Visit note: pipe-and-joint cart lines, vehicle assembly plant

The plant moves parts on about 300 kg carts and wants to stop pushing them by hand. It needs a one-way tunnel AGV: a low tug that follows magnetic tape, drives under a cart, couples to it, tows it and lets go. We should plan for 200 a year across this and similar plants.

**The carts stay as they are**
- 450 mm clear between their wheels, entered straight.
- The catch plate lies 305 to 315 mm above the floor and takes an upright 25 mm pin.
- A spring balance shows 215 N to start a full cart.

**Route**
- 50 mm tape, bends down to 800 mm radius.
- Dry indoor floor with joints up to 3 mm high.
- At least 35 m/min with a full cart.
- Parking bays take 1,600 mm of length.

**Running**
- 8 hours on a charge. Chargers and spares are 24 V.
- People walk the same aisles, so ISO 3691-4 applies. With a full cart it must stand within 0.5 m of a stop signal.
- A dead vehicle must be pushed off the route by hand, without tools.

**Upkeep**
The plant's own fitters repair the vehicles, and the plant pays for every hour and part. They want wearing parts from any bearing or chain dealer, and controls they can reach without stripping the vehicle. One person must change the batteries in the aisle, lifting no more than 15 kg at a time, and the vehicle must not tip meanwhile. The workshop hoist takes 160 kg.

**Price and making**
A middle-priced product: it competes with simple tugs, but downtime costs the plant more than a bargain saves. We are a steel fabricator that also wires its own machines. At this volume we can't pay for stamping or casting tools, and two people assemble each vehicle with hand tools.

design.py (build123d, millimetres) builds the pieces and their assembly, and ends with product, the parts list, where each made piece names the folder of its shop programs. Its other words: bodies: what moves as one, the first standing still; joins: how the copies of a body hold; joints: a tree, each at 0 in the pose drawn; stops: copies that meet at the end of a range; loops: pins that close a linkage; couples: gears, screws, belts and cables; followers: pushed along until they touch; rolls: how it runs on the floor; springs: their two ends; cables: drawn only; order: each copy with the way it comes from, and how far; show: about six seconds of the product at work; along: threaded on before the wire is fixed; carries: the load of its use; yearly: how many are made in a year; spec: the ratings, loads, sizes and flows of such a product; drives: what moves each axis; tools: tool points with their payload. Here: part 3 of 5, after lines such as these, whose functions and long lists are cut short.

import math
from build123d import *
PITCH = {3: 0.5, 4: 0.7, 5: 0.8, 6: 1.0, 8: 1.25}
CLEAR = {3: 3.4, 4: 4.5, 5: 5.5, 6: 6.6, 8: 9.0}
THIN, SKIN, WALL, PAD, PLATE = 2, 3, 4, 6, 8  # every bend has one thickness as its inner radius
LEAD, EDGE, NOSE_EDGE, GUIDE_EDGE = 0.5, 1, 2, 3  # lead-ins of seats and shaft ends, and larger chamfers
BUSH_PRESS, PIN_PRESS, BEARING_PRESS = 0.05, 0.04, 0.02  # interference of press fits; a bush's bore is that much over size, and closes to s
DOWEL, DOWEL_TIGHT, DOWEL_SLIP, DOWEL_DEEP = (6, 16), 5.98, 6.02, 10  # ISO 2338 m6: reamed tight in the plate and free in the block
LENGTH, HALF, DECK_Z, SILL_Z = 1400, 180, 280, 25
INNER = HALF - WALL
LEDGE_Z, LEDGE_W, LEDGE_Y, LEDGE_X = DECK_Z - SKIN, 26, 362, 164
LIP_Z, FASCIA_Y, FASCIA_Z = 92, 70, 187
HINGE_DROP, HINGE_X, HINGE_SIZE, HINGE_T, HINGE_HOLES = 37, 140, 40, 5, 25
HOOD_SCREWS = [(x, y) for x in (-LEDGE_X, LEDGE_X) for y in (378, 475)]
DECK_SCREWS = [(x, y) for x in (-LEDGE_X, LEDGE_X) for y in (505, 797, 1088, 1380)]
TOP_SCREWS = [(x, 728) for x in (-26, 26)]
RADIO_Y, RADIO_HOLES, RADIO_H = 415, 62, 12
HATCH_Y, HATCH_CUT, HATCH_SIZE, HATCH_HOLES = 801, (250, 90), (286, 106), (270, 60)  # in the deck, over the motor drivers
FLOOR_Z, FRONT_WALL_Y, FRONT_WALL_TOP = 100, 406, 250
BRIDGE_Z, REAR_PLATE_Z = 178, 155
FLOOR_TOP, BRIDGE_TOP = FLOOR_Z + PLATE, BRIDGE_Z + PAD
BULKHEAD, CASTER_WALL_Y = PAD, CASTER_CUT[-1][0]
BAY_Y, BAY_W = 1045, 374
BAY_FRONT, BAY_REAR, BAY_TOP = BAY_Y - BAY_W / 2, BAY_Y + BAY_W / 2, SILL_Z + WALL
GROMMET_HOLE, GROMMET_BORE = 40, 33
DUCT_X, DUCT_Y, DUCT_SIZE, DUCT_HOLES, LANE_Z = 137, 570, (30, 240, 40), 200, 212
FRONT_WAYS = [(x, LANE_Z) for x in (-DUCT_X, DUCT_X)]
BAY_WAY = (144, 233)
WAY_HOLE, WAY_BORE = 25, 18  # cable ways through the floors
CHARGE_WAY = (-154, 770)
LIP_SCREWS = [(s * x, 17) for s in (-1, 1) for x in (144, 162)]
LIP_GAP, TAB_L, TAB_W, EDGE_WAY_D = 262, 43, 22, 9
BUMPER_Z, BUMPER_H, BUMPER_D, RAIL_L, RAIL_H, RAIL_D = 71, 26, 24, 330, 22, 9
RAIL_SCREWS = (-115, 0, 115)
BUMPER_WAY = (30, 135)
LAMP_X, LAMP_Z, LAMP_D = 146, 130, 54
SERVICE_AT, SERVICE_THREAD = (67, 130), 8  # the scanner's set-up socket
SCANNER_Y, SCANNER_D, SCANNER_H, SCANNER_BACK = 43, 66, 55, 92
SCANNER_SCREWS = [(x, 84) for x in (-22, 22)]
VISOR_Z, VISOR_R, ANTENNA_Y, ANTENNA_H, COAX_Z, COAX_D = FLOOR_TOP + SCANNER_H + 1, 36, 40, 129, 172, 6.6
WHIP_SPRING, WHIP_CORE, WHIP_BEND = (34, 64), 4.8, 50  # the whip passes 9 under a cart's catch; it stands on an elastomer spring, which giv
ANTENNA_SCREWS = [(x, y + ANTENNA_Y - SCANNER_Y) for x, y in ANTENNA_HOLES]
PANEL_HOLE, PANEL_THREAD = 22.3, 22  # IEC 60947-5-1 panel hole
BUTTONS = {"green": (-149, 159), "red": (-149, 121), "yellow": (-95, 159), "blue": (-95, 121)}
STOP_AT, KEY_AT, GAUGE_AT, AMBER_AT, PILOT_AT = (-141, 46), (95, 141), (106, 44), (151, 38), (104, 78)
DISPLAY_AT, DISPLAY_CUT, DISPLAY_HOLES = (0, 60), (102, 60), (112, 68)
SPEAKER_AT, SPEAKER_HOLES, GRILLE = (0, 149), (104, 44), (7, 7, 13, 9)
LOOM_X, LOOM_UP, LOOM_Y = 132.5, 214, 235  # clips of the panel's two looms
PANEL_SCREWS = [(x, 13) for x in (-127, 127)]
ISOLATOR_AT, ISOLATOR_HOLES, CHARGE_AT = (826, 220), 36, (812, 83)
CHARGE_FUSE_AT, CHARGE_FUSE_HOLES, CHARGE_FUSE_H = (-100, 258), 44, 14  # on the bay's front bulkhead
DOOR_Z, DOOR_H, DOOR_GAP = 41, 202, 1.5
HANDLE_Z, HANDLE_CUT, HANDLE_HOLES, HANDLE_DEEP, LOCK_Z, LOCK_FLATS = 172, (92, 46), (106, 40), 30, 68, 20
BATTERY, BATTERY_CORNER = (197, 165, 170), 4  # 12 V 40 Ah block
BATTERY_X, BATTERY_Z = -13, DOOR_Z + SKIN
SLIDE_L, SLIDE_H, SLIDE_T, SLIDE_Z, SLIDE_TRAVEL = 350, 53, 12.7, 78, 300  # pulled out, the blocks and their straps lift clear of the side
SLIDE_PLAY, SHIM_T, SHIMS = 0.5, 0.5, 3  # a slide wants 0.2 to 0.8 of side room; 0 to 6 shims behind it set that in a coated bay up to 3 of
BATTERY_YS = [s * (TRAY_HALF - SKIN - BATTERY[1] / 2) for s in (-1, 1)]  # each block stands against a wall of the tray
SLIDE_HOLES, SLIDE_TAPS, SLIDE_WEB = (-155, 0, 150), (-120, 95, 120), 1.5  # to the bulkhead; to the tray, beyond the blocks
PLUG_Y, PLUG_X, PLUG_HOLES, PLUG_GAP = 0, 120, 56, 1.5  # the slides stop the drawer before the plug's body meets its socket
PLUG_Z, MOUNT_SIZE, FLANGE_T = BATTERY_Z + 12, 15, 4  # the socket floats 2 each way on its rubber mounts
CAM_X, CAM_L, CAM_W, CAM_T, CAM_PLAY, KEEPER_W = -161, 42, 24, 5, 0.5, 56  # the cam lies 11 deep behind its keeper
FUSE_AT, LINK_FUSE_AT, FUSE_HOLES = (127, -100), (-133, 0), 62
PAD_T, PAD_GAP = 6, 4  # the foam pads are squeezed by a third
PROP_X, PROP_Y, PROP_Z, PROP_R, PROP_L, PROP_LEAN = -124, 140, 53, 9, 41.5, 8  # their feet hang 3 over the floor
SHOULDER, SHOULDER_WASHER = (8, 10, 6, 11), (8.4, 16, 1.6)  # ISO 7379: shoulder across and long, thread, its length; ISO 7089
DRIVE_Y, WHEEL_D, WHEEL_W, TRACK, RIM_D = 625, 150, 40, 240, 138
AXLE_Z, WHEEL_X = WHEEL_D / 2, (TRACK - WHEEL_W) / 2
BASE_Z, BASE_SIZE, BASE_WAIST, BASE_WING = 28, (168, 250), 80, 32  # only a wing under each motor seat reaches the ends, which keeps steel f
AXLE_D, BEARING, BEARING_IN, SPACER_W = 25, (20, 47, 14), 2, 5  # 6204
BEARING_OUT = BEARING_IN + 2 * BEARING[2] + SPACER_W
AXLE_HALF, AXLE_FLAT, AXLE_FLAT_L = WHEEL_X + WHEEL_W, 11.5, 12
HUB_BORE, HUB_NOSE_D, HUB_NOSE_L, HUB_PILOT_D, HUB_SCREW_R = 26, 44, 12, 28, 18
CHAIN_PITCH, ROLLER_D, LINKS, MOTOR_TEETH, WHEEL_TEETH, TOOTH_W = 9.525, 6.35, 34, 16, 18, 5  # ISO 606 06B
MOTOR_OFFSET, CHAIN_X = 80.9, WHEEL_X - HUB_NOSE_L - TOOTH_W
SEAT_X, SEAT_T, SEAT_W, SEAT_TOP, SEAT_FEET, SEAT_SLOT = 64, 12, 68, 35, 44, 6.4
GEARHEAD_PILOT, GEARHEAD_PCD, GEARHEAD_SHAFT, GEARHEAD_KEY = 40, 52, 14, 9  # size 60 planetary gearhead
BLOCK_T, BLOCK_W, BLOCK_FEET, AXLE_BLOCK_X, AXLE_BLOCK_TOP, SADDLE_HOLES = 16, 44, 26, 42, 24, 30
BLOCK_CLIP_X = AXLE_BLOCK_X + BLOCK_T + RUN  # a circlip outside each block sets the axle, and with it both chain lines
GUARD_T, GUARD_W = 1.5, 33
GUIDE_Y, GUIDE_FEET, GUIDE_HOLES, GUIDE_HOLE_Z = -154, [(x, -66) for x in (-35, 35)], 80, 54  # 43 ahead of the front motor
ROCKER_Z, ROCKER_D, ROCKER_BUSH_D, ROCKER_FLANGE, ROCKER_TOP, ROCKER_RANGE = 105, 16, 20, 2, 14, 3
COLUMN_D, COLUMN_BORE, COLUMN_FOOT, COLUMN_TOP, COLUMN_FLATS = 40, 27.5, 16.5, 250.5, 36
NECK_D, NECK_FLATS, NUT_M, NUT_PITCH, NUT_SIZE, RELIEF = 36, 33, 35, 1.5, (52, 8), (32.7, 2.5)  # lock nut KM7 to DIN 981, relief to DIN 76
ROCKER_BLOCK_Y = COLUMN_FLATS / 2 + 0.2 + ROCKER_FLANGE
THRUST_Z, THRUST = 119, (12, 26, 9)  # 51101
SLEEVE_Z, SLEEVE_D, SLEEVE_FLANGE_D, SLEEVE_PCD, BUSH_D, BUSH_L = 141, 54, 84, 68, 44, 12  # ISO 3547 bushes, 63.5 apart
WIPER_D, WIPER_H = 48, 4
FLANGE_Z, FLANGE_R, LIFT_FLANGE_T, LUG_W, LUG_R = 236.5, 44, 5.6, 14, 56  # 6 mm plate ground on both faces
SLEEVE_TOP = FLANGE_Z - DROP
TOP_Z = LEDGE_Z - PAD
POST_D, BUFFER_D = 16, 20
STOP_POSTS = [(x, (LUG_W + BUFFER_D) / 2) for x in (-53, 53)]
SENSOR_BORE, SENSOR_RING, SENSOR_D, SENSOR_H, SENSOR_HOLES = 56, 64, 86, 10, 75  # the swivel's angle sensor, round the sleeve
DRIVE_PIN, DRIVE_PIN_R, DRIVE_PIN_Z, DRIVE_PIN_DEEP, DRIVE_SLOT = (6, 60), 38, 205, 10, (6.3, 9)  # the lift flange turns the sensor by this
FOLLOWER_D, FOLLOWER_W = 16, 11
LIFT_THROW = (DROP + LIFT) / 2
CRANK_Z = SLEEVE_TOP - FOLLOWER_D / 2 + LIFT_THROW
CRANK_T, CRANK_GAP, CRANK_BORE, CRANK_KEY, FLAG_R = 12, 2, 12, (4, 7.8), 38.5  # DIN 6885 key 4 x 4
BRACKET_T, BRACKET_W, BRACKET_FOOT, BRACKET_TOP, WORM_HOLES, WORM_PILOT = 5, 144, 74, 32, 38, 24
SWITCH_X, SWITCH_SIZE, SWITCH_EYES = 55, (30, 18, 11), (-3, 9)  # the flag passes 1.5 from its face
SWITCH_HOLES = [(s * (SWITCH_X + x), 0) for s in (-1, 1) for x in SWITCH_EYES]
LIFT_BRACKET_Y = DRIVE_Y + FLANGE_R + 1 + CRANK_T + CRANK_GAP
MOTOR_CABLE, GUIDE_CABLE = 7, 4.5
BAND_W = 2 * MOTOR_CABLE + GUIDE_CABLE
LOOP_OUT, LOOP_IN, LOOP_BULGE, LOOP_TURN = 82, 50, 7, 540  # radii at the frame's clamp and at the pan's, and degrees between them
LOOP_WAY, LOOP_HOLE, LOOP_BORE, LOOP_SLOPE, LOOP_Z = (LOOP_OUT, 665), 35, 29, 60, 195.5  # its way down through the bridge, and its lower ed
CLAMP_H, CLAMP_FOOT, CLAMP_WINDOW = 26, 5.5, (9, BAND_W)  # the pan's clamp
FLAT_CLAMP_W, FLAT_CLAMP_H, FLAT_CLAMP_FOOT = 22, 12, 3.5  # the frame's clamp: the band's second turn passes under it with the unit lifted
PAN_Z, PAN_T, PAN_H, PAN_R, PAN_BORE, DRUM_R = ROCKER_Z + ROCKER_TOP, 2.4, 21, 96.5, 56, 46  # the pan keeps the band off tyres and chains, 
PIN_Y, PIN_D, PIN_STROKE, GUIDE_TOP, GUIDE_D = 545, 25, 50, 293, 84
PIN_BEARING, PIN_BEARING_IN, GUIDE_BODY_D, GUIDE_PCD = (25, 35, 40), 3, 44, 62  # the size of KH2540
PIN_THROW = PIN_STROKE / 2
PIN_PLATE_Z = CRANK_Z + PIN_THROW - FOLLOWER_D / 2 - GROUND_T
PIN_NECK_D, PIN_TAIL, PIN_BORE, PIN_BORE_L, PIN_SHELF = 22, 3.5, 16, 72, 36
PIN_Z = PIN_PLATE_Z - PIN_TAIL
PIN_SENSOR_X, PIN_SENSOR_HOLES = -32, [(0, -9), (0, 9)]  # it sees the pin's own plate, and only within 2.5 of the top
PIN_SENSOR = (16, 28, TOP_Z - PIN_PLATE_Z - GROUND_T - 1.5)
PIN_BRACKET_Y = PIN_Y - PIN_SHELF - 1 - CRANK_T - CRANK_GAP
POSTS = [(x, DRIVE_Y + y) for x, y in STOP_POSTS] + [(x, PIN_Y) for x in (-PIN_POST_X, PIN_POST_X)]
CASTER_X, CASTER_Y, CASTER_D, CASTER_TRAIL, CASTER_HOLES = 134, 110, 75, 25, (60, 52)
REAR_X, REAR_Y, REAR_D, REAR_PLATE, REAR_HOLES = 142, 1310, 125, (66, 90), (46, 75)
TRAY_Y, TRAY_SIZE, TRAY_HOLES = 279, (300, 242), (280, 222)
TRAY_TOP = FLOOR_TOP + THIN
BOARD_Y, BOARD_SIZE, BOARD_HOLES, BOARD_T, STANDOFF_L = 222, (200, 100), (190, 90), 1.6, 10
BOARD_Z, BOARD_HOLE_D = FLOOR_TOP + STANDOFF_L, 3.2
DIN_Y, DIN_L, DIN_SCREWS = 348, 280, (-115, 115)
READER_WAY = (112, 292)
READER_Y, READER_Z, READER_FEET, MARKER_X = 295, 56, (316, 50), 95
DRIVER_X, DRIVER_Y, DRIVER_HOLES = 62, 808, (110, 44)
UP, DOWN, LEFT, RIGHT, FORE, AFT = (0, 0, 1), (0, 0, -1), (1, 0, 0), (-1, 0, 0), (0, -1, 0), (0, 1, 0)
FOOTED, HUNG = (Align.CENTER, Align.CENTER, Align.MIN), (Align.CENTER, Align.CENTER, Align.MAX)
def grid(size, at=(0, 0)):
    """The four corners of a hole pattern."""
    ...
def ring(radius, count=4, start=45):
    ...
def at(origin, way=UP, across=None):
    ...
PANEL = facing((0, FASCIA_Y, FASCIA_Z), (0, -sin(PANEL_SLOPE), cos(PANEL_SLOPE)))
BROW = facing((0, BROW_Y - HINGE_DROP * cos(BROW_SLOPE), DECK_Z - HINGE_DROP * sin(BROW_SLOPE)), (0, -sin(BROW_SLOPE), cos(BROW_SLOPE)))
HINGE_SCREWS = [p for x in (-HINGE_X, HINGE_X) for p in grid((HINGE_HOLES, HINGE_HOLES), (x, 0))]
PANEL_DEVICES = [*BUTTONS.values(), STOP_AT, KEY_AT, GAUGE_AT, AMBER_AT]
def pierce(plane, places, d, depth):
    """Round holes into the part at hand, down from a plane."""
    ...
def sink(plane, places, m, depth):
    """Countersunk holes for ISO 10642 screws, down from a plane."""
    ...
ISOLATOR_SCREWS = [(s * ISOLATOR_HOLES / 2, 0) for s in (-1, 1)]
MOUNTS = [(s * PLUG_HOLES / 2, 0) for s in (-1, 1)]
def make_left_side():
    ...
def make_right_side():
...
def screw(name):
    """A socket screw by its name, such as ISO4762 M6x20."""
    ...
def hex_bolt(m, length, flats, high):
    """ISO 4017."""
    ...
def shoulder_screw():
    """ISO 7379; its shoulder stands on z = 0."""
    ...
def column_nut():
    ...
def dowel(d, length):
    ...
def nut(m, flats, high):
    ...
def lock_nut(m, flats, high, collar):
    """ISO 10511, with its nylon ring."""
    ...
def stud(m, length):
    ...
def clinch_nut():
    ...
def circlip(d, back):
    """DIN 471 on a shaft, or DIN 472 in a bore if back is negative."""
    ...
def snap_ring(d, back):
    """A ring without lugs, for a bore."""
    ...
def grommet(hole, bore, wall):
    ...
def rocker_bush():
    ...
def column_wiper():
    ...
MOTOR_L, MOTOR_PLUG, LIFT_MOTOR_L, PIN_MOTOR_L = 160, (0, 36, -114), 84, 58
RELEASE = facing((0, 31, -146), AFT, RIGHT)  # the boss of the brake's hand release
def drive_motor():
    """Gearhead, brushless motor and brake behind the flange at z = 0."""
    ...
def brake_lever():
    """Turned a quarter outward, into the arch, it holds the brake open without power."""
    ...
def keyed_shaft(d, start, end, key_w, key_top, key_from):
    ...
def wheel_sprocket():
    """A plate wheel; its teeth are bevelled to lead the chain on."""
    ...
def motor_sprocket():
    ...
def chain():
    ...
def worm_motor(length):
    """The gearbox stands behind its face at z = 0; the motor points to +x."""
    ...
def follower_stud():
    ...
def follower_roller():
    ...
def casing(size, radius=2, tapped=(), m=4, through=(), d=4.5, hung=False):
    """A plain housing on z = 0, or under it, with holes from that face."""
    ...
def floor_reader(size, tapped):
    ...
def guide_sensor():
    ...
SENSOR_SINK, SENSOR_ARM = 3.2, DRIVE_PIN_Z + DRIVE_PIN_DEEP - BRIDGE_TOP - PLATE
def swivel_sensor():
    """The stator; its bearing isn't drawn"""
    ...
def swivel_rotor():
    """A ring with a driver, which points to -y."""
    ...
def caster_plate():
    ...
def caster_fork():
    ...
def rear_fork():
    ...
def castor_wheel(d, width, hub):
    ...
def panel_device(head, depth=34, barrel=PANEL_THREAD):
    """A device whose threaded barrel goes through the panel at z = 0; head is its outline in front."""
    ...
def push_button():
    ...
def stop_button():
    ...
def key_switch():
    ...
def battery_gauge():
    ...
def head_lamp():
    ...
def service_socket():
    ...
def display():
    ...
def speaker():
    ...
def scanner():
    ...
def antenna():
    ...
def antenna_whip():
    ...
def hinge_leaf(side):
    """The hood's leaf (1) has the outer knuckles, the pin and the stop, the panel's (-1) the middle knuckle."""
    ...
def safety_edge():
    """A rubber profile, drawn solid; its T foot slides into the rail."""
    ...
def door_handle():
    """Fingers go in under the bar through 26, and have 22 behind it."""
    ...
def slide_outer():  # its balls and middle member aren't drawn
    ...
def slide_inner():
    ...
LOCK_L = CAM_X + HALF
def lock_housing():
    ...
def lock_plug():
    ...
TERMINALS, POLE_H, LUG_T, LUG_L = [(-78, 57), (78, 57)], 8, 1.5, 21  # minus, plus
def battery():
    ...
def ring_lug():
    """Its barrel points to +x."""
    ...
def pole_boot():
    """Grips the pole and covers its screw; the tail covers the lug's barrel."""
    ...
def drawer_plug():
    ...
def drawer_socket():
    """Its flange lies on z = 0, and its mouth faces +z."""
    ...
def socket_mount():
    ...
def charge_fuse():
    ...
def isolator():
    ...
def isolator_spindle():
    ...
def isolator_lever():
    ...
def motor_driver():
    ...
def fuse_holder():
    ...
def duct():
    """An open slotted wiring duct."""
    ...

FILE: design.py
def saddle(high, foot, window):
    """Cables pass along x through its window, which begins at foot."""
    with BuildPart() as part:
        add(casing((SADDLE_HOLES + 10, BLOCK_T, 3), through=SADDLE_EYES))
        Box(18, BLOCK_T, high, align=FOOTED)
        with Locations((0, 0, foot)):
            Box(18, *window, align=FOOTED, mode=Mode.SUBTRACT)
    return part.part


def flat_clamp():
    """The band's cables pass along x side by side, over the heads of its sunk screws."""
    with BuildPart() as part:
        add(casing((SADDLE_HOLES + 10, FLAT_CLAMP_W, FLAT_CLAMP_FOOT)))
        sink(Plane.XY.offset(FLAT_CLAMP_FOOT), SADDLE_EYES, 4, FLAT_CLAMP_FOOT)
        Box(18, FLAT_CLAMP_W, FLAT_CLAMP_H, align=FOOTED)
        with Locations((0, 0, FLAT_CLAMP_FOOT)):
            Box(18, BAND_W, MOTOR_CABLE, align=FOOTED, mode=Mode.SUBTRACT)
    return part.part


def din_rail():
    """EN 60715, 35 x 7.5."""
    half = [(13.5, 0), (13.5, 6.5), (17.5, 6.5), (17.5, 7.5), (12.5, 7.5), (12.5, 1)]
    with BuildPart() as part:
        with BuildSketch(Plane.YZ):
            Polygon(*half, *[(-y, z) for y, z in half[::-1]], align=None)
        extrude(amount=DIN_L / 2, both=True)
        pierce(Plane.XY.offset(1), [(x, 0) for x in DIN_SCREWS], CLEAR[4], 1)
    return part.part


def rail_device(width, shoulder, high):
    """A device that clips on the rail; its terminals lie in its two shoulders."""
    half = [(17.5, 7.5), (17.5, 6.5), (16.5, 6.5), (16.5, 3), (40, 3), (40, shoulder), (23, shoulder), (23, high)]
    with BuildPart() as part:
        with BuildSketch(Plane.YZ):
            Polygon(*half, *[(-y, z) for y, z in half[::-1]], align=None)
        extrude(amount=width / 2, both=True)
    return part.part


def loom_clip():
    with BuildPart() as part:
        Box(34, 16, 14, align=FOOTED)
        with Locations((0, 0, 2)):
            Box(31, 16, 10.5, align=FOOTED, mode=Mode.SUBTRACT)
    return part.part


END_CLAMPS = (-131.5, 131)
RAIL_DEVICES = {"Terminal block": (-108, 42, 36, 48), "Branch fuses": (-67.5, 38, 48, 68), "First contactor": (-25.5, 45, 56, 78), "Second contactor": (20, 45, 56, 78),
                "Safety relay": (65.5, 45, 62, 84), "Converter": (108.5, 40, 44, 60)}  # x, width, shoulder, height

# ======================================================================== Places

WHEELS = [Pos(0, DRIVE_Y, AXLE_Z) * Rot(0, 0, turn) * at((0, 0, 0), LEFT) for turn in (0, 180)]  # left, right: z points outward
MOTORS = [side * Pos(-MOTOR_OFFSET, 0, SEAT_X) for side in WHEELS]
RELEASES = [motor * RELEASE.location for motor in MOTORS]
BRACKETS = [Pos(0, LIFT_BRACKET_Y, CRANK_Z), Pos(0, PIN_BRACKET_Y, CRANK_Z) * Rot(0, 0, 180)]  # lift, pin
FACES = [bracket * at((0, 0, 0), FORE) for bracket in BRACKETS]
LIFT_ANGLE = math.degrees(math.asin((FLANGE_Z - FOLLOWER_D / 2 - CRANK_Z) / LIFT_THROW))  # the roller just meets the flange
CRANKS = [FACES[0] * Rot(0, 0, LIFT_ANGLE), FACES[1] * Rot(0, 0, 90)]
FOLLOWERS = [place * Pos(throw, 0, CRANK_GAP + CRANK_T) for place, throw in zip(CRANKS, (LIFT_THROW, PIN_THROW))]
CASTERS = [Pos(x, CASTER_Y, 0) for x in (CASTER_X, -CASTER_X)]
REARS = [Pos(x, REAR_Y, 0) for x in (REAR_X, -REAR_X)]
DOOR = at((-HALF, BAY_Y, 0), RIGHT, FORE)
RIGHT_WALL = at((-HALF, 0, 0), RIGHT, FORE)
FRONT = at((0, FASCIA_Y, 0), FORE)
ON_PANEL, ON_BROW, FLIP = PANEL.location, BROW.location, Rot(180, 0, 0)
UNIT = Pos(0, DRIVE_Y, 0)
GUIDE = at((0, DRIVE_Y + GUIDE_Y, GUIDE_HOLE_Z - 7), FORE)
SADDLE = WHEELS[0] * at((0, AXLE_BLOCK_TOP, AXLE_BLOCK_X + BLOCK_T / 2), AFT)
LOOP_CLAMP, FLAT_CLAMP = UNIT * at((-LOOP_IN, 0, PAN_Z + PAN_T), UP, AFT), UNIT * at((LOOP_OUT, 0, BRIDGE_Z), DOWN, AFT)  # on the pan, under the bridge
SWIVEL_SENSOR = UNIT * Pos(0, 0, BRIDGE_TOP + PLATE)
BATTERIES = [Pos(BATTERY_X, BAY_Y + y, BATTERY_Z) * Rot(0, 0, turn) for y, turn in zip(BATTERY_YS, (0, 180))]  # turned to each other, so that minus faces plus
LUGS = [battery * Pos(*pole, BATTERY[2] + POLE_H) * Rot(0, 0, turn) for battery in BATTERIES for pole, turn in zip(TERMINALS, (180, 0))]
STOP_ENDS = [[battery * Pos(s * BATTERY[0] / 2, 0, 0) * Rot(0, 0, 180) for battery in BATTERIES] for s in (-1, 1)]  # left stops, right stops
BAY_WALLS = [at((0, BAY_FRONT, SLIDE_Z), AFT), at((0, BAY_REAR, SLIDE_Z), FORE)]
SLIDES = [wall * Pos(0, 0, SHIMS * SHIM_T) for wall in BAY_WALLS]
SHIM_PLACES = [at((0, y, SLIDE_Z), FORE) for k in range(SHIMS) for y in (BAY_FRONT + (k + 1) * SHIM_T, BAY_REAR - k * SHIM_T)]
PROPS = [at((PROP_X, BAY_Y + y + PLATE / 2, PROP_Z), FORE) * Rot(0, 0, -PROP_FOLD) for y in (-PROP_Y, PROP_Y)]
LUG_Y = PROP_Y + (SHOULDER[1] + SHOULDER_WASHER[2]) / 2
PIVOTS = [at((PROP_X, BAY_Y - LUG_Y, PROP_Z), AFT), at((PROP_X, BAY_Y + LUG_Y, PROP_Z), FORE)]  # the lugs' inner faces
SOCKET = at((INNER, BAY_Y + PLUG_Y, PLUG_Z), RIGHT)
CHARGE_FUSE = at((CHARGE_FUSE_AT[0], BAY_FRONT - BULKHEAD, CHARGE_FUSE_AT[1]), FORE)
ANTENNA = Pos(0, ANTENNA_Y, VISOR_Z + SKIN)
ISOLATOR = RIGHT_WALL * Pos(-ISOLATOR_AT[0], ISOLATOR_AT[1])
HINGES = [ON_BROW * Pos(x, 0) for x in (-HINGE_X, HINGE_X)]

SCREWS = {  # those of the drive unit, the lift, the pin unit and the castors are set with thread locker
    "Deck screw": "ISO7380 M4x8", "Hatch screw": "ISO7380 M4x8", "Hood screw": "ISO7380 M4x8", "Lip screw": "ISO7380 M5x10", "Radio screw": "ISO7380 M4x10", "Panel screw": "ISO7380 M4x8", "Hinge screw": "ISO10642 M4x10",
    "Display screw": "ISO7380 M3x6", "Scanner screw": "ISO4762 M4x16", "Bumper screw": "ISO7380 M4x12", "Rail screw": "ISO7380 M4x6", "Castor screw": "ISO4762 M8x12",
    "Slide screw": "ISO7380 M5x10", "Tray screw": "ISO7380 M5x10", "Mount screw": "ISO10642 M4x8", "Fuse screw": "ISO7380 M4x8", "Pin sensor screw": "ISO10642 M3x12",
    "Antenna screw": "ISO10642 M3x8", "Socket screw": "ISO7380 M4x8", "Pole screw": "ISO4762 M6x10", "Lever screw": "ISO7380 M3x8",
    "Handle screw": "ISO7380 M4x8", "Cam screw": "ISO7380 M5x12", "Isolator screw": "ISO10642 M4x10", "Plate screw": "ISO7380 M5x10", "Reader screw": "ISO7380 M4x8", "Board screw": "ISO7380 M3x6",
    "Bridge screw": "ISO7380 M4x10", "Duct screw": "ISO7380 M4x8", "Block screw": "ISO4762 M6x20", "Motor screw": "ISO4762 M5x16", "Sprocket screw": "ISO4762 M4x12", "Guard screw": "ISO7380 M4x8",
    "Saddle screw": "ISO7380 M4x10", "Sensor screw": "ISO4762 M4x25", "Axle set screw": "ISO4026 M8x12", "Sprocket set screw": "ISO4026 M5x6", "Crank set screw": "ISO4026 M4x8", "Sleeve screw": "ISO4762 M6x12",
    "Bracket screw": "ISO4762 M6x12", "Post screw": "ISO10642 M6x16", "Worm screw": "ISO10642 M5x12", "Switch screw": "ISO4762 M3x16", "Guide screw": "ISO4762 M5x16",
    "Pan screw": "ISO7380 M4x8", "Clamp screw": "ISO7380 M4x12", "Flat clamp screw": "ISO10642 M4x10", "Swivel sensor screw": "ISO4762 M3x12",
}


def screws(name, places):
    part = screw(SCREWS[name])
    return [place * part for place in places]


def spots(frame, places, z=0, turn=Location()):
    return [frame * Pos(x, y, z) * turn for x, y in places]


def copies(part, places):
    return [place * part for place in places]


if __name__ == "__main__":
    BODY, BAY = Location(), Pos(0, BAY_Y, 0)
    bearing_places = [side * Pos(0, 0, WHEEL_X + z) for side in WHEELS for z in (BEARING_IN, BEARING_OUT - BEARING[2])]
    rocker_places = [UNIT * Rot(0, 0, turn) * at((0, -ROCKER_BLOCK_Y, ROCKER_Z), FORE) for turn in (0, 180)]
    button = push_button()
    assembly = Compound(children=[
        Pos(-HALF, 0, 0) * make_right_side(),  # Right side-1
        Pos(HALF, 0, 0) * make_left_side(),  # Left side-1
        Pos(0, 0, FLOOR_Z) * make_nose_floor(),  # Nose floor-1
        at((0, CASTER_WALL_Y + BULKHEAD, 0), FORE) * make_caster_wall(),  # Caster wall-1
        at((0, FRONT_WALL_Y + BULKHEAD, 0), FORE) * make_front_bulkhead(),  # Front bulkhead-1
        Pos(0, 0, BRIDGE_Z) * make_drive_bridge(),  # Drive bridge-1
        *copies(make_bay_bulkhead(), [at((0, y, 0), FORE) for y in (BAY_FRONT, BAY_REAR + BULKHEAD)]),  # Bay bulkhead
        Pos(0, BAY_Y, SILL_Z) * make_battery_floor(),  # Battery floor-1
        Pos(-INNER, BAY_Y, BAY_TOP) * make_lock_keeper(),  # Lock keeper-1
        *copies(make_prop_rest(), [at((-INNER, BAY_Y + y + PLATE / 2, BAY_TOP), FORE) for y in (-PROP_Y, PROP_Y)]),  # Prop rest
        Pos(0, REAR_Y, REAR_PLATE_Z) * make_rear_plate(),  # Rear plate-1
        at((0, LENGTH, 0), FORE) * make_tail_plate(),  # Tail plate-1
        Pos(0, 0, 0) * make_fascia(),  # Fascia-1
        Pos(0, SCANNER_Y, VISOR_Z) * make_visor(),  # Visor-1
        *copies(make_lip_tab(), [Pos(s * INNER, LIP_SCREWS[0][1], LIP_Z - SKIN - PAD) * Rot(0, 0, 90 - 90 * s) for s in (-1, 1)]),  # Lip tab

        Pos(0, 0, LEDGE_Z) * make_deck(),  # Deck-1
        *screws("Deck screw", spots(BODY, DECK_SCREWS + TOP_SCREWS, DECK_Z)),  # Deck screw
        Pos(0, HATCH_Y, DECK_Z) * make_deck_hatch(),  # Deck hatch-1
        *screws("Hatch screw", spots(BODY, HATCH_SCREWS, DECK_Z + THIN)),  # Hatch screw
        *copies(clinch_nut(), spots(BODY, HATCH_SCREWS, LEDGE_Z, FLIP)),  # Hatch nut
        Pos(0, 0, 0) * make_hood(),  # Hood-1
        *screws("Hood screw", spots(BODY, HOOD_SCREWS, DECK_Z)),  # Hood screw
        Pos(0, RADIO_Y, LEDGE_Z) * casing((80, 80, RADIO_H), 4, grid((RADIO_HOLES, RADIO_HOLES)), hung=True),  # Radio-1
        *screws("Radio screw", spots(BODY, grid((RADIO_HOLES, RADIO_HOLES), (0, RADIO_Y)), DECK_Z)),  # Radio screw
        Pos(0, 0, 0) * make_control_panel(),  # Control panel-1
        *screws("Panel screw", spots(ON_PANEL, PANEL_SCREWS)),  # Panel screw
        *copies(clinch_nut(), spots(ON_PANEL, PANEL_SCREWS, -THIN - SKIN, FLIP)),  # Fascia nut
        *copies(hinge_leaf(1), HINGES),  # Hinge leaf
        *copies(hinge_leaf(-1), HINGES),  # Hinge flap

        *copies(clinch_nut(), [ON_BROW * Pos(x, y, -SKIN if y > 0 else -THIN) * FLIP for x, y in sorted(HINGE_SCREWS, key=lambda p: p[1])]),  # Hinge nut
        *copies(loom_clip(), spots(ON_PANEL, [(-LOOM_X, LOOM_UP), (LOOM_X, LOOM_UP)], -THIN, FLIP) + spots(BODY, [(-LOOM_X, LOOM_Y), (LOOM_X, LOOM_Y)], TRAY_TOP)),  # Loom clip
        *screws("Hinge screw", spots(ON_BROW, sorted(HINGE_SCREWS, key=lambda p: p[1]), HINGE_T)),  # Hinge screw
        ON_PANEL * Pos(BUTTONS["green"]) * button,  # Start button-1
        ON_PANEL * Pos(BUTTONS["red"]) * button,  # Halt button-1
        ON_PANEL * Pos(BUTTONS["yellow"]) * button,  # Reset button-1
        ON_PANEL * Pos(BUTTONS["blue"]) * button,  # Lift button-1
        ON_PANEL * Pos(STOP_AT) * tube(PANEL_HOLE, 48, 1),  # Stop legend-1
        ON_PANEL * Pos(*STOP_AT, 1) * stop_button(),  # Emergency stop-1
        ON_PANEL * Pos(KEY_AT) * key_switch(),  # Key switch-1
        ON_PANEL * Pos(GAUGE_AT) * battery_gauge(),  # Battery gauge-1
        ON_PANEL * Pos(AMBER_AT) * panel_device([(14, 0), (14, 2), (11, 5), (0, 6)], 28),  # Fault lamp-1
        ON_PANEL * Pos(PILOT_AT) * panel_device([(8, 0), (8, 2), (5, 4), (0, 4.5)], 24, 12),  # Power lamp-1
        ON_PANEL * Pos(*PILOT_AT, -THIN) * FLIP * nut(12, 18, 6),  # Lamp nut-1
        *copies(nut(PANEL_THREAD, 26, 5), [*spots(ON_PANEL, PANEL_DEVICES, -THIN, FLIP), *spots(FRONT, [(-LAMP_X, LAMP_Z), (LAMP_X, LAMP_Z)], -SKIN, FLIP),
                                           RIGHT_WALL * Pos(-CHARGE_AT[0], CHARGE_AT[1], -WALL) * FLIP]),  # Panel nut
        ON_PANEL * Pos(DISPLAY_AT) * display(),  # Display-1
        *screws("Display screw", spots(ON_PANEL, grid(DISPLAY_HOLES, DISPLAY_AT), -THIN, FLIP)),  # Display screw
        ON_PANEL * Pos(*SPEAKER_AT, -THIN) * speaker(),  # Speaker-1
        *copies(stud(4, 12), spots(ON_PANEL, grid(SPEAKER_HOLES, SPEAKER_AT), 0, FLIP)),  # Speaker stud
        *copies(lock_nut(4, 7, 3.2, 5), spots(ON_PANEL, grid(SPEAKER_HOLES, SPEAKER_AT), -THIN - 3, FLIP)),  # Speaker nut
        *copies(head_lamp(), spots(FRONT, [(-LAMP_X, LAMP_Z), (LAMP_X, LAMP_Z)])),  # Head lamp
        Pos(0, SCANNER_Y, FLOOR_TOP) * scanner(),  # Scanner-1
        *screws("Scanner screw", spots(BODY, SCANNER_SCREWS, FLOOR_Z, FLIP)),  # Scanner screw
        FRONT * Pos(SERVICE_AT) * service_socket(),  # Service socket-1
        FRONT * Pos(*SERVICE_AT, -SKIN) * FLIP * nut(SERVICE_THREAD, 13, 4),  # Service nut-1
        ANTENNA * antenna(),  # Antenna-1
        ANTENNA * Pos(0, 0, WHIP_SPRING[0]) * tube(WHIP_CORE - 0.2, 8, WHIP_SPRING[1] - WHIP_SPRING[0]),  # Antenna spring-1
        ANTENNA * antenna_whip(),  # Antenna whip-1
        *screws("Antenna screw", spots(Pos(0, SCANNER_Y, 0), ANTENNA_SCREWS, VISOR_Z, FLIP)),  # Antenna screw
        Pos(0, 0, 0) * make_bumper_lip(),  # Bumper lip-1
        *screws("Lip screw", spots(BODY, LIP_SCREWS, LIP_Z)),  # Lip screw
        at((0, 0, BUMPER_Z), FORE) * make_bumper_rail(),  # Bumper rail-1
        at((0, 0, BUMPER_Z), FORE) * safety_edge(),  # Safety edge-1
        at((0, SKIN + PAD, BUMPER_Z), FORE) * make_bumper_bar(),  # Bumper bar-1
        at((BUMPER_WAY[0], -RAIL_WALL, BUMPER_Z), AFT) * grommet(EDGE_WAY_D, 5, RAIL_WALL + SKIN + PAD),  # Bumper grommet-1
        *screws("Bumper screw", [at((x, -RAIL_WALL, BUMPER_Z), FORE) for x in RAIL_SCREWS]),  # Bumper screw

        *copies(caster_plate(), CASTERS),  # Caster plate
        *copies(caster_fork(), CASTERS),  # Caster fork
        *copies(castor_wheel(CASTER_D, 26, 30.6), [c * at((0, CASTER_TRAIL, CASTER_D / 2), LEFT) for c in CASTERS]),  # Caster wheel
        *copies(rear_fork(), REARS),  # Rear fork
        *copies(castor_wheel(REAR_D, 32, 38.6), [c * at((0, 0, REAR_D / 2), LEFT) for c in REARS]),  # Rear wheel
        *screws("Castor screw", [*[p for c in CASTERS for p in spots(c, grid(CASTER_HOLES), FLOOR_Z - 3, FLIP)], *[p for c in REARS for p in spots(c, grid(REAR_HOLES), REAR_PLATE_Z - 3, FLIP)]]),  # Castor screw

        *copies(make_slide_shim(), SHIM_PLACES),  # Slide shim
        *copies(slide_outer(), SLIDES),  # Slide outer
        *copies(slide_inner(), [slide * Pos(0, 0, SLIDE_PLAY) for slide in SLIDES]),  # Slide inner
        *screws("Slide screw", [slide * Pos(x, 0, SLIDE_WEB) for slide in SLIDES for x in SLIDE_HOLES]),  # Slide screw
        *screws("Tray screw", [slide * Pos(x, 0, SLIDE_PLAY + SLIDE_T + SKIN) for slide in SLIDES for x in SLIDE_TAPS]),  # Tray screw
        *copies(socket_mount(), spots(SOCKET, MOUNTS)),  # Socket mount
        *screws("Mount screw", spots(SOCKET, MOUNTS, -WALL, FLIP)),  # Mount screw
        SOCKET * Pos(0, 0, MOUNT_SIZE) * drawer_socket(),  # Drawer socket-1
        *screws("Socket screw", spots(SOCKET, MOUNTS, MOUNT_SIZE + FLANGE_T)),  # Socket screw
        BAY * Pos(0, 0, DOOR_Z) * make_battery_tray(),  # Battery tray-1
        DOOR * Pos(0, 0, -SKIN) * make_battery_door(),  # Battery door-1
        *copies(make_prop_lug(), [at((PROP_X, BAY_Y + y, PROP_Z), FORE) for y in (-LUG_Y, LUG_Y + PLATE)]),  # Prop lug
        *copies(tube(*SHOULDER_WASHER), PIVOTS),  # Prop washer
        *copies(make_prop(), PROPS),  # Prop
        *copies(shoulder_screw(), PIVOTS),  # Prop screw
        DOOR * Pos(0, HANDLE_Z) * door_handle(),  # Door handle-1
        *screws("Handle screw", spots(DOOR, grid(HANDLE_HOLES, (0, HANDLE_Z)), 2)),  # Handle screw
        *copies(clinch_nut(), spots(DOOR, grid(HANDLE_HOLES, (0, HANDLE_Z)), -SKIN, FLIP)),  # Handle nut
        DOOR * Pos(0, LOCK_Z) * lock_housing(),  # Lock housing-1
        DOOR * Pos(0, LOCK_Z) * lock_plug(),  # Lock plug-1
        DOOR * Pos(0, LOCK_Z, -SKIN) * FLIP * nut(PANEL_THREAD, 27, 5),  # Lock nut-1
        DOOR * Pos(0, LOCK_Z, -LOCK_L - CAM_T) * make_lock_cam(),  # Lock cam-1
        *screws("Cam screw", [DOOR * Pos(0, LOCK_Z, -LOCK_L - CAM_T) * FLIP]),  # Cam screw
        *copies(battery(), BATTERIES),  # Battery
        *copies(ring_lug(), LUGS),  # Ring lug
        *screws("Pole screw", [lug * Pos(0, 0, LUG_T) for lug in LUGS]),  # Pole screw
        *copies(pole_boot(), LUGS),  # Pole boot
        *copies(make_left_battery_stop(), STOP_ENDS[0]),  # Left battery stop
        *copies(make_right_battery_stop(), STOP_ENDS[1]),  # Right battery stop
        *copies(make_battery_strap(), [place * Pos(0, 0, THIN) for place in BATTERIES]),  # Battery strap
        *copies(casing((180, STRAP_W, PAD_T), hung=True), [place * Pos(0, 0, THIN + STRAP_H) for place in BATTERIES]),  # Battery pad
        BAY * Pos(*FUSE_AT, BATTERY_Z) * fuse_holder(),  # Main fuse-1
        BAY * Pos(*LINK_FUSE_AT, BATTERY_Z) * fuse_holder(),  # Link fuse-1
        BAY * Pos(PLUG_X, PLUG_Y, BATTERY_Z) * drawer_plug(),  # Drawer plug-1
        *copies(stud(5, 18), spots(BAY, STRAP_STUDS + PLUG_STUDS + FUSE_STUDS, DOOR_Z)),  # Tray stud
        *copies(lock_nut(5, 8, 4.7, 6.2), spots(BAY, STRAP_STUDS, BATTERY_Z + THIN + SKIN) + spots(BAY, PLUG_STUDS, BATTERY_Z + 4) + spots(BAY, FUSE_STUDS, BATTERY_Z + 3)),  # Tray nut

        ISOLATOR * Pos(0, 0, -WALL) * isolator(),  # Isolator-1
        ISOLATOR * Pos(0, 0, -WALL) * isolator_spindle(),  # Isolator spindle-1
        ISOLATOR * Pos(0, 0, 1) * isolator_lever(),  # Isolator lever-1
        *screws("Lever screw", [ISOLATOR * Pos(0, 0, 9)]),  # Lever screw
        *screws("Isolator screw", spots(ISOLATOR, ISOLATOR_SCREWS)),  # Isolator screw
        RIGHT_WALL * Pos(-CHARGE_AT[0], CHARGE_AT[1]) * panel_device([(16, 0), (16, 4), (14, 6), (0, 6)], 22),  # Charge socket-1
        CHARGE_FUSE * charge_fuse(),  # Charge fuse-1
        *screws("Fuse screw", spots(CHARGE_FUSE, CHARGE_FUSE_EYES, 3)),  # Fuse screw
        Pos(0, 0, FLOOR_TOP) * make_electrical_plate(),  # Electrical plate-1
        *screws("Plate screw", [*spots(BODY, grid(TRAY_HOLES, (0, TRAY_Y)), TRAY_TOP), *spots(BODY, grid(READER_FEET, (0, READER_Y)), FLOOR_Z - THIN, FLIP), *spots(UNIT, GUIDE_FEET, BASE_Z - SKIN, FLIP)]),  # Plate screw
        *copies(tube(3, 4.2, STANDOFF_L), spots(BODY, STANDOFFS, FLOOR_TOP)),  # Standoff
        Pos(0, BOARD_Y, BOARD_Z) * make_controller_board(),  # Controller board-1
        *screws("Board screw", spots(BODY, STANDOFFS, BOARD_Z + BOARD_T)),  # Board screw
        Pos(0, DIN_Y, TRAY_TOP) * din_rail(),  # DIN rail-1
        *screws("Rail screw", spots(BODY, [(x, DIN_Y) for x in DIN_SCREWS], TRAY_TOP + 1)),  # Rail screw
        *copies(clinch_nut(), spots(BODY, [(x, DIN_Y) for x in DIN_SCREWS], FLOOR_TOP, FLIP)),  # Rail nut
        *copies(rail_device(5, 20, 34), spots(BODY, [(x, DIN_Y) for x in END_CLAMPS], TRAY_TOP)),  # End clamp
        Pos(RAIL_DEVICES["Terminal block"][0], DIN_Y, TRAY_TOP) * rail_device(*RAIL_DEVICES["Terminal block"][1:]),  # Terminal block-1
        Pos(RAIL_DEVICES["Branch fuses"][0], DIN_Y, TRAY_TOP) * rail_device(*RAIL_DEVICES["Branch fuses"][1:]),  # Branch fuses-1
        *copies(rail_device(*RAIL_DEVICES["First contactor"][1:]), spots(BODY, [(RAIL_DEVICES[name][0], DIN_Y) for name in ("First contactor", "Second contactor")], TRAY_TOP)),  # Contactor
        Pos(RAIL_DEVICES["Safety relay"][0], DIN_Y, TRAY_TOP) * rail_device(*RAIL_DEVICES["Safety relay"][1:]),  # Safety relay-1
        Pos(RAIL_DEVICES["Converter"][0], DIN_Y, TRAY_TOP) * rail_device(*RAIL_DEVICES["Converter"][1:]),  # Converter-1
        Pos(0, READER_Y, READER_Z) * make_reader_bracket(),  # Reader bracket-1
        Pos(0, READER_Y, READER_Z) * floor_reader((70, 70, 22), READER_HOLES),  # RFID reader-1
        *copies(floor_reader((24, 48, 26), MARKER_HOLES), spots(BODY, [(-MARKER_X, READER_Y), (MARKER_X, READER_Y)], READER_Z)),  # Marker sensor
        *screws("Reader screw", spots(Pos(0, READER_Y, 0), READER_SCREWS, READER_Z + THIN)),  # Reader screw
        *copies(motor_driver(), spots(BODY, [(DRIVER_X, DRIVER_Y), (-DRIVER_X, DRIVER_Y)], BRIDGE_TOP)),  # Motor driver
        *copies(duct(), spots(BODY, [(-DUCT_X, DUCT_Y), (DUCT_X, DUCT_Y)], BRIDGE_TOP)),  # Wiring duct
        *screws("Bridge screw", spots(BODY, DRIVER_SCREWS, BRIDGE_TOP + 3)),  # Bridge screw
        *screws("Duct screw", spots(BODY, DUCT_SCREWS, BRIDGE_TOP + 1.5)),  # Duct screw
        *copies(grommet(GROMMET_HOLE, GROMMET_BORE, BULKHEAD), [*[at((x, FRONT_WALL_Y + BULKHEAD, z), FORE) for x, z in FRONT_WAYS], at((BAY_WAY[0], BAY_FRONT, BAY_WAY[1]), FORE)]),  # Wall grommet
        Pos(*CHARGE_WAY, BRIDGE_Z) * grommet(WAY_HOLE, WAY_BORE, PAD),  # Bridge grommet-1
        Pos(*LOOP_WAY, BRIDGE_Z) * grommet(LOOP_HOLE, LOOP_BORE, PAD),  # Loop grommet-1
        FLAT_CLAMP * flat_clamp(),  # Flat clamp-1
        *screws("Flat clamp screw", spots(FLAT_CLAMP, SADDLE_EYES, FLAT_CLAMP_FOOT)),  # Flat clamp screw
        Pos(*BUMPER_WAY, FLOOR_Z) * grommet(WAY_HOLE, WAY_BORE, PLATE),  # Floor grommet-1
        Pos(*READER_WAY, FLOOR_TOP) * grommet(WAY_HOLE, WAY_BORE, THIN),  # Plate grommet-1

        UNIT * Pos(0, 0, BASE_Z) * make_drive_plate(),  # Drive plate-1
        *copies(dowel(*DOWEL), spots(UNIT, DOWELS, BASE_Z)),  # Block dowel
        *copies(make_axle_block(), [side * Pos(0, 0, AXLE_BLOCK_X) for side in WHEELS]),  # Axle block
        WHEELS[0] * make_axle(),  # Axle-1
        *copies(circlip(AXLE_D, 3), [side * Pos(0, 0, BLOCK_CLIP_X) for side in WHEELS]),  # Block circlip
        *screws("Axle set screw", [side * at((0, AXLE_FLAT + 12, AXLE_BLOCK_X + BLOCK_T / 2), AFT) for side in WHEELS]),  # Axle set screw
        *screws("Block screw", spots(UNIT, BLOCK_SCREWS + ROCKER_SCREWS, BASE_Z, FLIP)),  # Block screw
        *copies(hex_bolt(6, 20, 10, 4), spots(UNIT, SEAT_SCREWS, BASE_Z - 1.6, FLIP)),  # Seat bolt
        *copies(tube(6.4, 12, 1.6), spots(UNIT, SEAT_SCREWS, BASE_Z, FLIP)),  # Seat washer
        *copies(make_wheel_hub(), [side * Pos(0, 0, WHEEL_X) for side in WHEELS]),  # Wheel hub
        *copies(make_tyre(), [side * Pos(0, 0, WHEEL_X) for side in WHEELS]),  # Tyre
        *copies(tube(BEARING[0], 28.6, BEARING[2], LEAD), bearing_places),  # Bearing inner ring
        *copies(tube(28.7, BEARING[1], BEARING[2], LEAD), bearing_places),  # Bearing outer ring
        *copies(make_bearing_spacer(), [side * Pos(0, 0, WHEEL_X + BEARING_IN + BEARING[2]) for side in WHEELS]),  # Bearing spacer
        *copies(circlip(BEARING[1], -4.4), [side * Pos(0, 0, WHEEL_X + BEARING_OUT) for side in WHEELS]),  # Hub circlip
        *copies(circlip(BEARING[0], 2.6), [side * Pos(0, 0, WHEEL_X + BEARING_OUT) for side in WHEELS]),  # Axle circlip
        *copies(wheel_sprocket(), [side * Pos(0, 0, CHAIN_X) for side in WHEELS]),  # Wheel sprocket
        *screws("Sprocket screw", [p for side in WHEELS for p in spots(side, ring(HUB_SCREW_R), CHAIN_X, FLIP)]),  # Sprocket screw
        *copies(make_motor_seat(), MOTORS),  # Motor seat
        *copies(drive_motor(), MOTORS),  # Drive motor
        *copies(keyed_shaft(GEARHEAD_SHAFT, -19.9, 34, 5, GEARHEAD_KEY, 14), MOTORS),  # Drive motor shaft
        *copies(brake_lever(), RELEASES),  # Brake lever
        *screws("Motor screw", [p for motor in MOTORS for p in spots(motor, ring(GEARHEAD_PCD / 2, start=0), SEAT_T - SEAT_BORE[1])]),  # Motor screw
        *copies(motor_sprocket(), [motor * Pos(0, 0, CHAIN_X - SEAT_X) for motor in MOTORS]),  # Motor sprocket
        *screws("Sprocket set screw", [motor * at((-GEARHEAD_KEY - 6, 0, CHAIN_X - SEAT_X + TOOTH_W + 5), RIGHT) for motor in MOTORS]),  # Sprocket set screw
        *copies(chain(), [side * Pos(0, 0, CHAIN_X + TOOTH_W / 2) for side in WHEELS]),  # Chain
        *copies(make_chain_guard(), [side * Pos(0, 0, SEAT_X) for side in WHEELS]),  # Chain guard
        *screws("Guard screw", [motor * at((x, SEAT_TOP + GUARD_T, SEAT_T / 2), AFT) for motor in MOTORS for x in (-SEAT_FEET / 2, SEAT_FEET / 2)]),  # Guard screw
        SADDLE * saddle(19.5, 5.5, (12, 12.5)),  # Cable saddle-1
        *screws("Saddle screw", spots(SADDLE, SADDLE_EYES, 3)),  # Saddle screw
        UNIT * Pos(0, 0, PAN_Z) * make_loop_pan(),  # Loop pan-1
        *screws("Pan screw", spots(UNIT, PAN_SCREWS, PAN_Z + PAN_T)),  # Pan screw
        LOOP_CLAMP * saddle(CLAMP_H, CLAMP_FOOT, CLAMP_WINDOW),  # Loop clamp-1
        *screws("Clamp screw", spots(LOOP_CLAMP, SADDLE_EYES, 3)),  # Clamp screw
        *copies(lock_nut(4, 7, 3.2, 5), spots(LOOP_CLAMP, SADDLE_EYES, -PAN_T, FLIP)),  # Clamp nut
        UNIT * make_sensor_bracket(),  # Sensor bracket-1
        GUIDE * guide_sensor(),  # Guide sensor-1
        *copies(clinch_nut(), spots(GUIDE, [(-GUIDE_HOLES / 2, 7), (GUIDE_HOLES / 2, 7)], -SKIN, FLIP)),  # Clinch nut
        *screws("Sensor screw", spots(GUIDE, [(-GUIDE_HOLES / 2, 7), (GUIDE_HOLES / 2, 7)], 17)),  # Sensor screw

        *copies(make_rocker_block(), rocker_places),  # Rocker block
        *copies(rocker_bush(), rocker_places),  # Rocker bush
        at((0, DRIVE_Y, ROCKER_Z), AFT) * make_rocker_pin(),  # Rocker pin-1
        UNIT * Pos(0, 0, ROCKER_Z) * make_column(),  # Column-1
        UNIT * Pos(0, 0, BRIDGE_TOP) * make_sleeve(),  # Sleeve-1
        *copies(tube(COLUMN_D + BUSH_PRESS, BUSH_D + BUSH_PRESS, BUSH_L, LEAD), [UNIT * Pos(0, 0, z) for z in (SLEEVE_Z + WIPER_H + LEAD, SLEEVE_TOP - LEAD - BUSH_L)]),  # Sleeve bush
        UNIT * Pos(0, 0, SLEEVE_Z) * column_wiper(),  # Column wiper-1
        *screws("Sleeve screw", spots(BODY, SLEEVE_SCREWS, BRIDGE_Z, FLIP)),  # Sleeve screw
        SWIVEL_SENSOR * swivel_sensor(),  # Swivel sensor-1
        SWIVEL_SENSOR * swivel_rotor(),  # Swivel rotor-1
        *screws("Swivel sensor screw", spots(SWIVEL_SENSOR, SENSOR_EYES, SENSOR_H - SENSOR_SINK)),  # Swivel sensor screw
        UNIT * Pos(0, -DRIVE_PIN_R, DRIVE_PIN_Z) * dowel(*DRIVE_PIN),  # Drive pin-1
        UNIT * Pos(0, 0, FLANGE_Z) * make_lift_flange(),  # Lift flange-1
        UNIT * Pos(0, 0, FLANGE_Z + LIFT_FLANGE_T) * column_nut(),  # Column nut-1
        UNIT * Pos(0, 0, THRUST_Z) * tube(*THRUST),  # Thrust bearing-1
        UNIT * Pos(0, 0, THRUST_Z + THRUST[2]) * make_lift_spring(),  # Lift spring-1
        UNIT * Pos(0, 0, TOP_Z) * make_spring_pilot(),  # Spring pilot-1
        *copies(make_post(), spots(BODY, POSTS, BRIDGE_TOP)),  # Post
        *copies(tube(POST_D - 1, BUFFER_D, POST_L), spots(UNIT, STOP_POSTS, BRIDGE_TOP)),  # Swivel buffer
        Pos(0, 0, TOP_Z) * make_top_plate(),  # Top plate-1
        *screws("Post screw", spots(BODY, POSTS, BRIDGE_Z, FLIP) + [Pos(0, DRIVE_Y, LEDGE_Z)]),  # Post screw
        *copies(screw(f"ISO10642 M6x{DRAW_L}"), spots(BODY, POSTS, LEDGE_Z)),  # Draw screw
        Pos(PIN_SENSOR_X, PIN_Y, TOP_Z) * casing(PIN_SENSOR, 1, PIN_SENSOR_HOLES, 3, hung=True),  # Pin sensor-1
        *screws("Pin sensor screw", spots(BODY, PIN_SENSOR_SCREWS, LEDGE_Z)),  # Pin sensor screw

        *copies(make_motor_bracket(), BRACKETS),  # Motor bracket
        *screws("Bracket screw", spots(BODY, BRACKET_SCREWS, BRIDGE_TOP + BRACKET_T)),  # Bracket screw
        FACES[0] * Pos(0, 0, -BRACKET_T) * worm_motor(LIFT_MOTOR_L),  # Lift motor-1
        FACES[1] * Pos(0, 0, -BRACKET_T) * worm_motor(PIN_MOTOR_L),  # Pin motor-1
        CRANKS[0] * keyed_shaft(CRANK_BORE, -34.9, CRANK_GAP + CRANK_T, CRANK_KEY[0], CRANK_KEY[1] - 0.3, CRANK_GAP),  # Lift motor shaft-1
        CRANKS[1] * keyed_shaft(CRANK_BORE, -34.9, CRANK_GAP + CRANK_T, CRANK_KEY[0], CRANK_KEY[1] - 0.3, CRANK_GAP),  # Pin motor shaft-1
        *screws("Worm screw", [p for face in FACES for p in spots(face, grid((WORM_HOLES, WORM_HOLES)))]),  # Worm screw
        CRANKS[0] * Pos(0, 0, CRANK_GAP) * make_lift_crank(),  # Lift crank-1
        CRANKS[1] * Pos(0, 0, CRANK_GAP) * make_pin_crank(),  # Pin crank-1
        *screws("Crank set screw", [place * at((0.3 - CRANK_KEY[1] - 8, 0, CRANK_GAP + CRANK_T / 2), RIGHT) for place in CRANKS]),  # Crank set screw
        *copies(follower_stud(), FOLLOWERS),  # Follower stud
        *copies(follower_roller(), FOLLOWERS),  # Follower roller
        *copies(casing(SWITCH_SIZE, 1, through=[(x, 0) for x in SWITCH_EYES], d=CLEAR[3]), [face * Rot(0, 0, turn) * Pos(SWITCH_X, 0, 0) for face in FACES for turn in (0, 180)]),  # End switch
        *screws("Switch screw", [p for face in FACES for p in spots(face, SWITCH_HOLES, SWITCH_SIZE[2])]),  # Switch screw

        Pos(0, PIN_Y, PIN_Z) * make_tow_pin(),  # Tow pin-1
        Pos(0, PIN_Y, PIN_PLATE_Z) * make_pin_plate(),  # Pin plate-1
        Pos(0, PIN_Y, PIN_PLATE_Z) * FLIP * circlip(PIN_NECK_D, 2.8),  # Pin circlip-1
        Pos(0, PIN_Y, BRIDGE_TOP) * make_pin_spring(),  # Pin spring-1
        Pos(0, PIN_Y, BRIDGE_Z) * dowel(*SPRING_ROD),  # Spring rod-1
        Pos(0, PIN_Y, LEDGE_Z) * make_pin_guide(),  # Pin guide-1
        Pos(0, PIN_Y, LEDGE_Z + GUIDE_LOW + PIN_BEARING_IN) * tube(*PIN_BEARING, LEAD),  # Pin bearing-1
        Pos(0, PIN_Y, LEDGE_Z + GUIDE_LOW + PIN_BEARING_IN) * FLIP * snap_ring(PIN_BEARING[1], 2.3),  # Guide ring-1
        *screws("Guide screw", spots(BODY, GUIDE_SCREWS, GUIDE_TOP - GUIDE_BORE[1])),  # Guide screw
    ])

# ======================================================================== Product

STEEL, WHITE, ZINC, BLACK = "mild steel S235", "#f2f0ee paint", "zinc steel", "blackened steel"


def made(material, finish, *names):
    return {name: {"folder": name.lower().replace(" ", "_"), "material": material, "finish": finish} for name in names}


def bought(what, finish, grams, material=None, threads=None):
    return {"bought": what, "finish": finish, "grams": grams, **({"material": material} if material else {}), **({"threads": threads} if threads else {})}


def tapped(m, places, start, end):
    return [{"male": False, "d": m, "pitch": PITCH[m], "from": [x, y, start], "to": [x, y, end]} for x, y in places]


def barrel(d=PANEL_THREAD, pitch=1.5, length=14):
    return [{"male": True, "d": d, "pitch": pitch, "from": [0, 0, 0], "to": [0, 0, -length]}]


def each(name, *numbers):
    """Copies by name: each("Post", 4) are the first four, each("Post", 3, 4) the third to the fourth."""
    first, last = numbers if len(numbers) == 2 else (1, numbers[0])
    return [f"{name}-{k}" for k in range(first, last + 1)]


def put(names, way=None, travel=60):
    return {"put": [names] if isinstance(names, str) else names, **({"from": list(way), "travel": travel} if way else {})}


def point(place, x=0, y=0, z=0):
    return [round(v, 3) for v in (place * Pos(x, y, z)).position]


DRIVE_MOTOR = "brushless gear motor 24 V 150 W 3000 rpm, planetary 30:1, with Hall sensors and a spring-applied brake set to 0.27 N m, with latching hand release"
LIFT_MOTOR = "worm gear motor 24 V 50 W, 300:1, 10 rpm, self-locking, output shaft in two 6201 ball bearings"  # lifted, the roller carries 850 N and the front bearing 1.5 of its 3.1 kN
PIN_MOTOR = "worm gear motor 24 V 15 W, 150:1, 20 rpm, self-locking"
CASTER, CASTOR, FOLLOWER, LOCK = "swivel caster 75 x 26, polyurethane, 80 kg", "fixed castor 125 x 32, polyurethane, 150 kg", "needle cam follower 16 x 11, short M6 stud", "quarter-turn lock, 22 mm with flats"
BUTTON, HINGE, MAIN_SWITCH = "push button 22 mm, 24 V", "torque hinge 40 x 40, zinc die-cast, 2 N m, with a stop", "battery isolator switch 24 V 63 A"
SLIDE, WHIP = "telescopic ball slide 53 x 12.7, 350 long, 300 travel, 65 kg a pair, buffered stops at both ends", "whip antenna 2.4 GHz, 129 high, with an elastomer spring, screw-down"
ANGLE_SENSOR = "absolute hollow-shaft angle sensor with a driver, bore 56, 0.5 to 4.5 V over 200 degrees, 24 V 0.5 W"

pieces = {
    **made(STEEL, WHITE, "Right side", "Left side", "Nose floor", "Caster wall", "Front bulkhead", "Drive bridge", "Bay bulkhead", "Battery floor", "Lock keeper", "Rear plate", "Tail plate", "Fascia", "Visor", "Lip tab",
           "Deck", "Deck hatch", "Hood", "Control panel", "Bumper lip", "Battery tray", "Battery door", "Prop lug", "Prop rest"),
    **made(STEEL, ZINC, "Battery strap", "Left battery stop", "Right battery stop", "Prop", "Lock cam", "Electrical plate", "Top plate", "Motor bracket", "Pin guide"),
    **made("stainless steel 304", "steel", "Slide shim"),
    **made("PETG", "black plastic", "Loop pan"),
    **made(STEEL, BLACK, "Drive plate", "Axle block", "Rocker block", "Motor seat", "Wheel hub", "Sleeve"),
    **made(STEEL, "#38383c paint", "Chain guard", "Bumper bar"),
    **made("steel C45", BLACK, "Axle", "Rocker pin", "Lift flange", "Lift crank", "Pin crank", "Pin plate"),
    **made("alloy steel 42CrMo4", BLACK, "Column"),
    **made("free-cutting steel 11SMnPb30", ZINC, "Post", "Spring pilot", "Bearing spacer"),
    **made("hardened shaft steel", BLACK, "Tow pin"),
    **made("spring steel", BLACK, "Lift spring", "Pin spring"),
    **made("aluminium 5052-H32", "aluminium", "Reader bracket", "Sensor bracket"),
    **made("aluminium 6063-T6", "aluminium", "Bumper rail"),
    **made("TPU", "#3a1618 rubber", "Tyre"),
    **made("FR4", "green plastic", "Controller board"),
    **{name: {"bought": size, "finish": BLACK if name in ("Hinge screw", "Handle screw") else ZINC} for name, size in SCREWS.items()},
    "Lamp nut": {"bought": "ISO4035 M12x1"}, "Speaker nut": {"bought": "ISO10511 M4"}, "Tray nut": {"bought": "ISO7040 M5"}, "Seat washer": {"bought": "ISO7089 M6"},
    "Seat bolt": {"bought": "ISO4017 M6x20", "finish": ZINC}, "Block dowel": {"bought": "ISO2338 6x16"}, "Drive pin": {"bought": "ISO2338 6x60"},
    "Clamp nut": {"bought": "ISO10511 M4"}, "Service nut": {"bought": "ISO4035 M8x1"}, "Prop washer": {"bought": "ISO7089 M8"},
    "Prop screw": bought("shoulder screw ISO 7379, 8 x 10, M6", BLACK, 11, "bolt steel 23MnB4", barrel(SHOULDER[2], PITCH[SHOULDER[2]], SHOULDER[3])),
    "Draw screw": bought(f"countersunk socket screw M6 x {DRAW_L}, 10.9, threaded to the head", ZINC, 13, "bolt steel 23MnB4", [{"male": True, "d": 6, "pitch": PITCH[6], "from": [0, 0, -HEADS["ISO10642"][6][1]], "to": [0, 0, -DRAW_L]}]),
    "Speaker stud": {"bought": "STUD M4x12", "finish": WHITE}, "Tray stud": {"bought": "STUD M5x18"}, "Standoff": {"bought": "STANDOFF M3x10"},
    **{name: {"bought": "CLINCH M4"} for name in ("Clinch nut", "Hinge nut", "Fascia nut", "Handle nut", "Rail nut", "Hatch nut")},
    "Spring rod": {"bought": "ISO2338 10x70"}, "Bearing inner ring": {"bought": "BEARING 6204"}, "Bearing outer ring": {"bought": "BEARING 6204"},  # sealed, 2RS
    "Hub circlip": {**bought("circlip DIN 472 47", BLACK, 7, "spring steel"), "flexible": True},
    "Axle circlip": {**bought("circlip DIN 471 20", BLACK, 1.3, "spring steel"), "flexible": True},
    "Pin circlip": {**bought("circlip DIN 471 22", BLACK, 1.5, "spring steel"), "flexible": True},
    "Block circlip": {**bought("circlip DIN 471 25", BLACK, 1.9, "spring steel"), "flexible": True},
    "Column nut": bought("lock nut KM7, M35 x 1.5", BLACK, 70, "steel C45", [{"male": False, "d": NUT_M, "pitch": NUT_PITCH, "from": [0, 0, 0], "to": [0, 0, NUT_SIZE[1]]}]),  # 80 N m, with thread locker
    "Column wiper": bought("wiper ring 40 x 48 x 4", "black rubber", 4, "rubber NBR"),
    "Guide ring": {**bought("snap ring for a bore of 35", BLACK, 2.7, "spring steel"), "flexible": True},
    "Thrust bearing": bought("thrust ball bearing 51101", "steel", 22, "bearing steel 100Cr6"),
    "Pin bearing": bought("plain linear bearing 25 x 35 x 40, PTFE liner in an aluminium shell, with a wiper at each end", "aluminium", 50, "aluminium 6061-T6"),
    "Sleeve bush": bought("wrapped bush 40 x 44 x 12, PTFE on bronze", "bronze", 26, "phosphor bronze"),  # packed with grease between them: at friction 0.05 the start's 215 N cost the column 60 N
    "Rocker bush": bought("flanged bronze bush 16 x 20 x 18", "bronze", 19, "sintered bronze"),
    "Swivel buffer": bought("rubber hose 15 x 2.5, 87 long", "black rubber", 12, "rubber NBR"),
    "Drive motor": bought(DRIVE_MOTOR, "black paint", 2400, threads=tapped(5, ring(GEARHEAD_PCD / 2, start=0), 0, -12)),
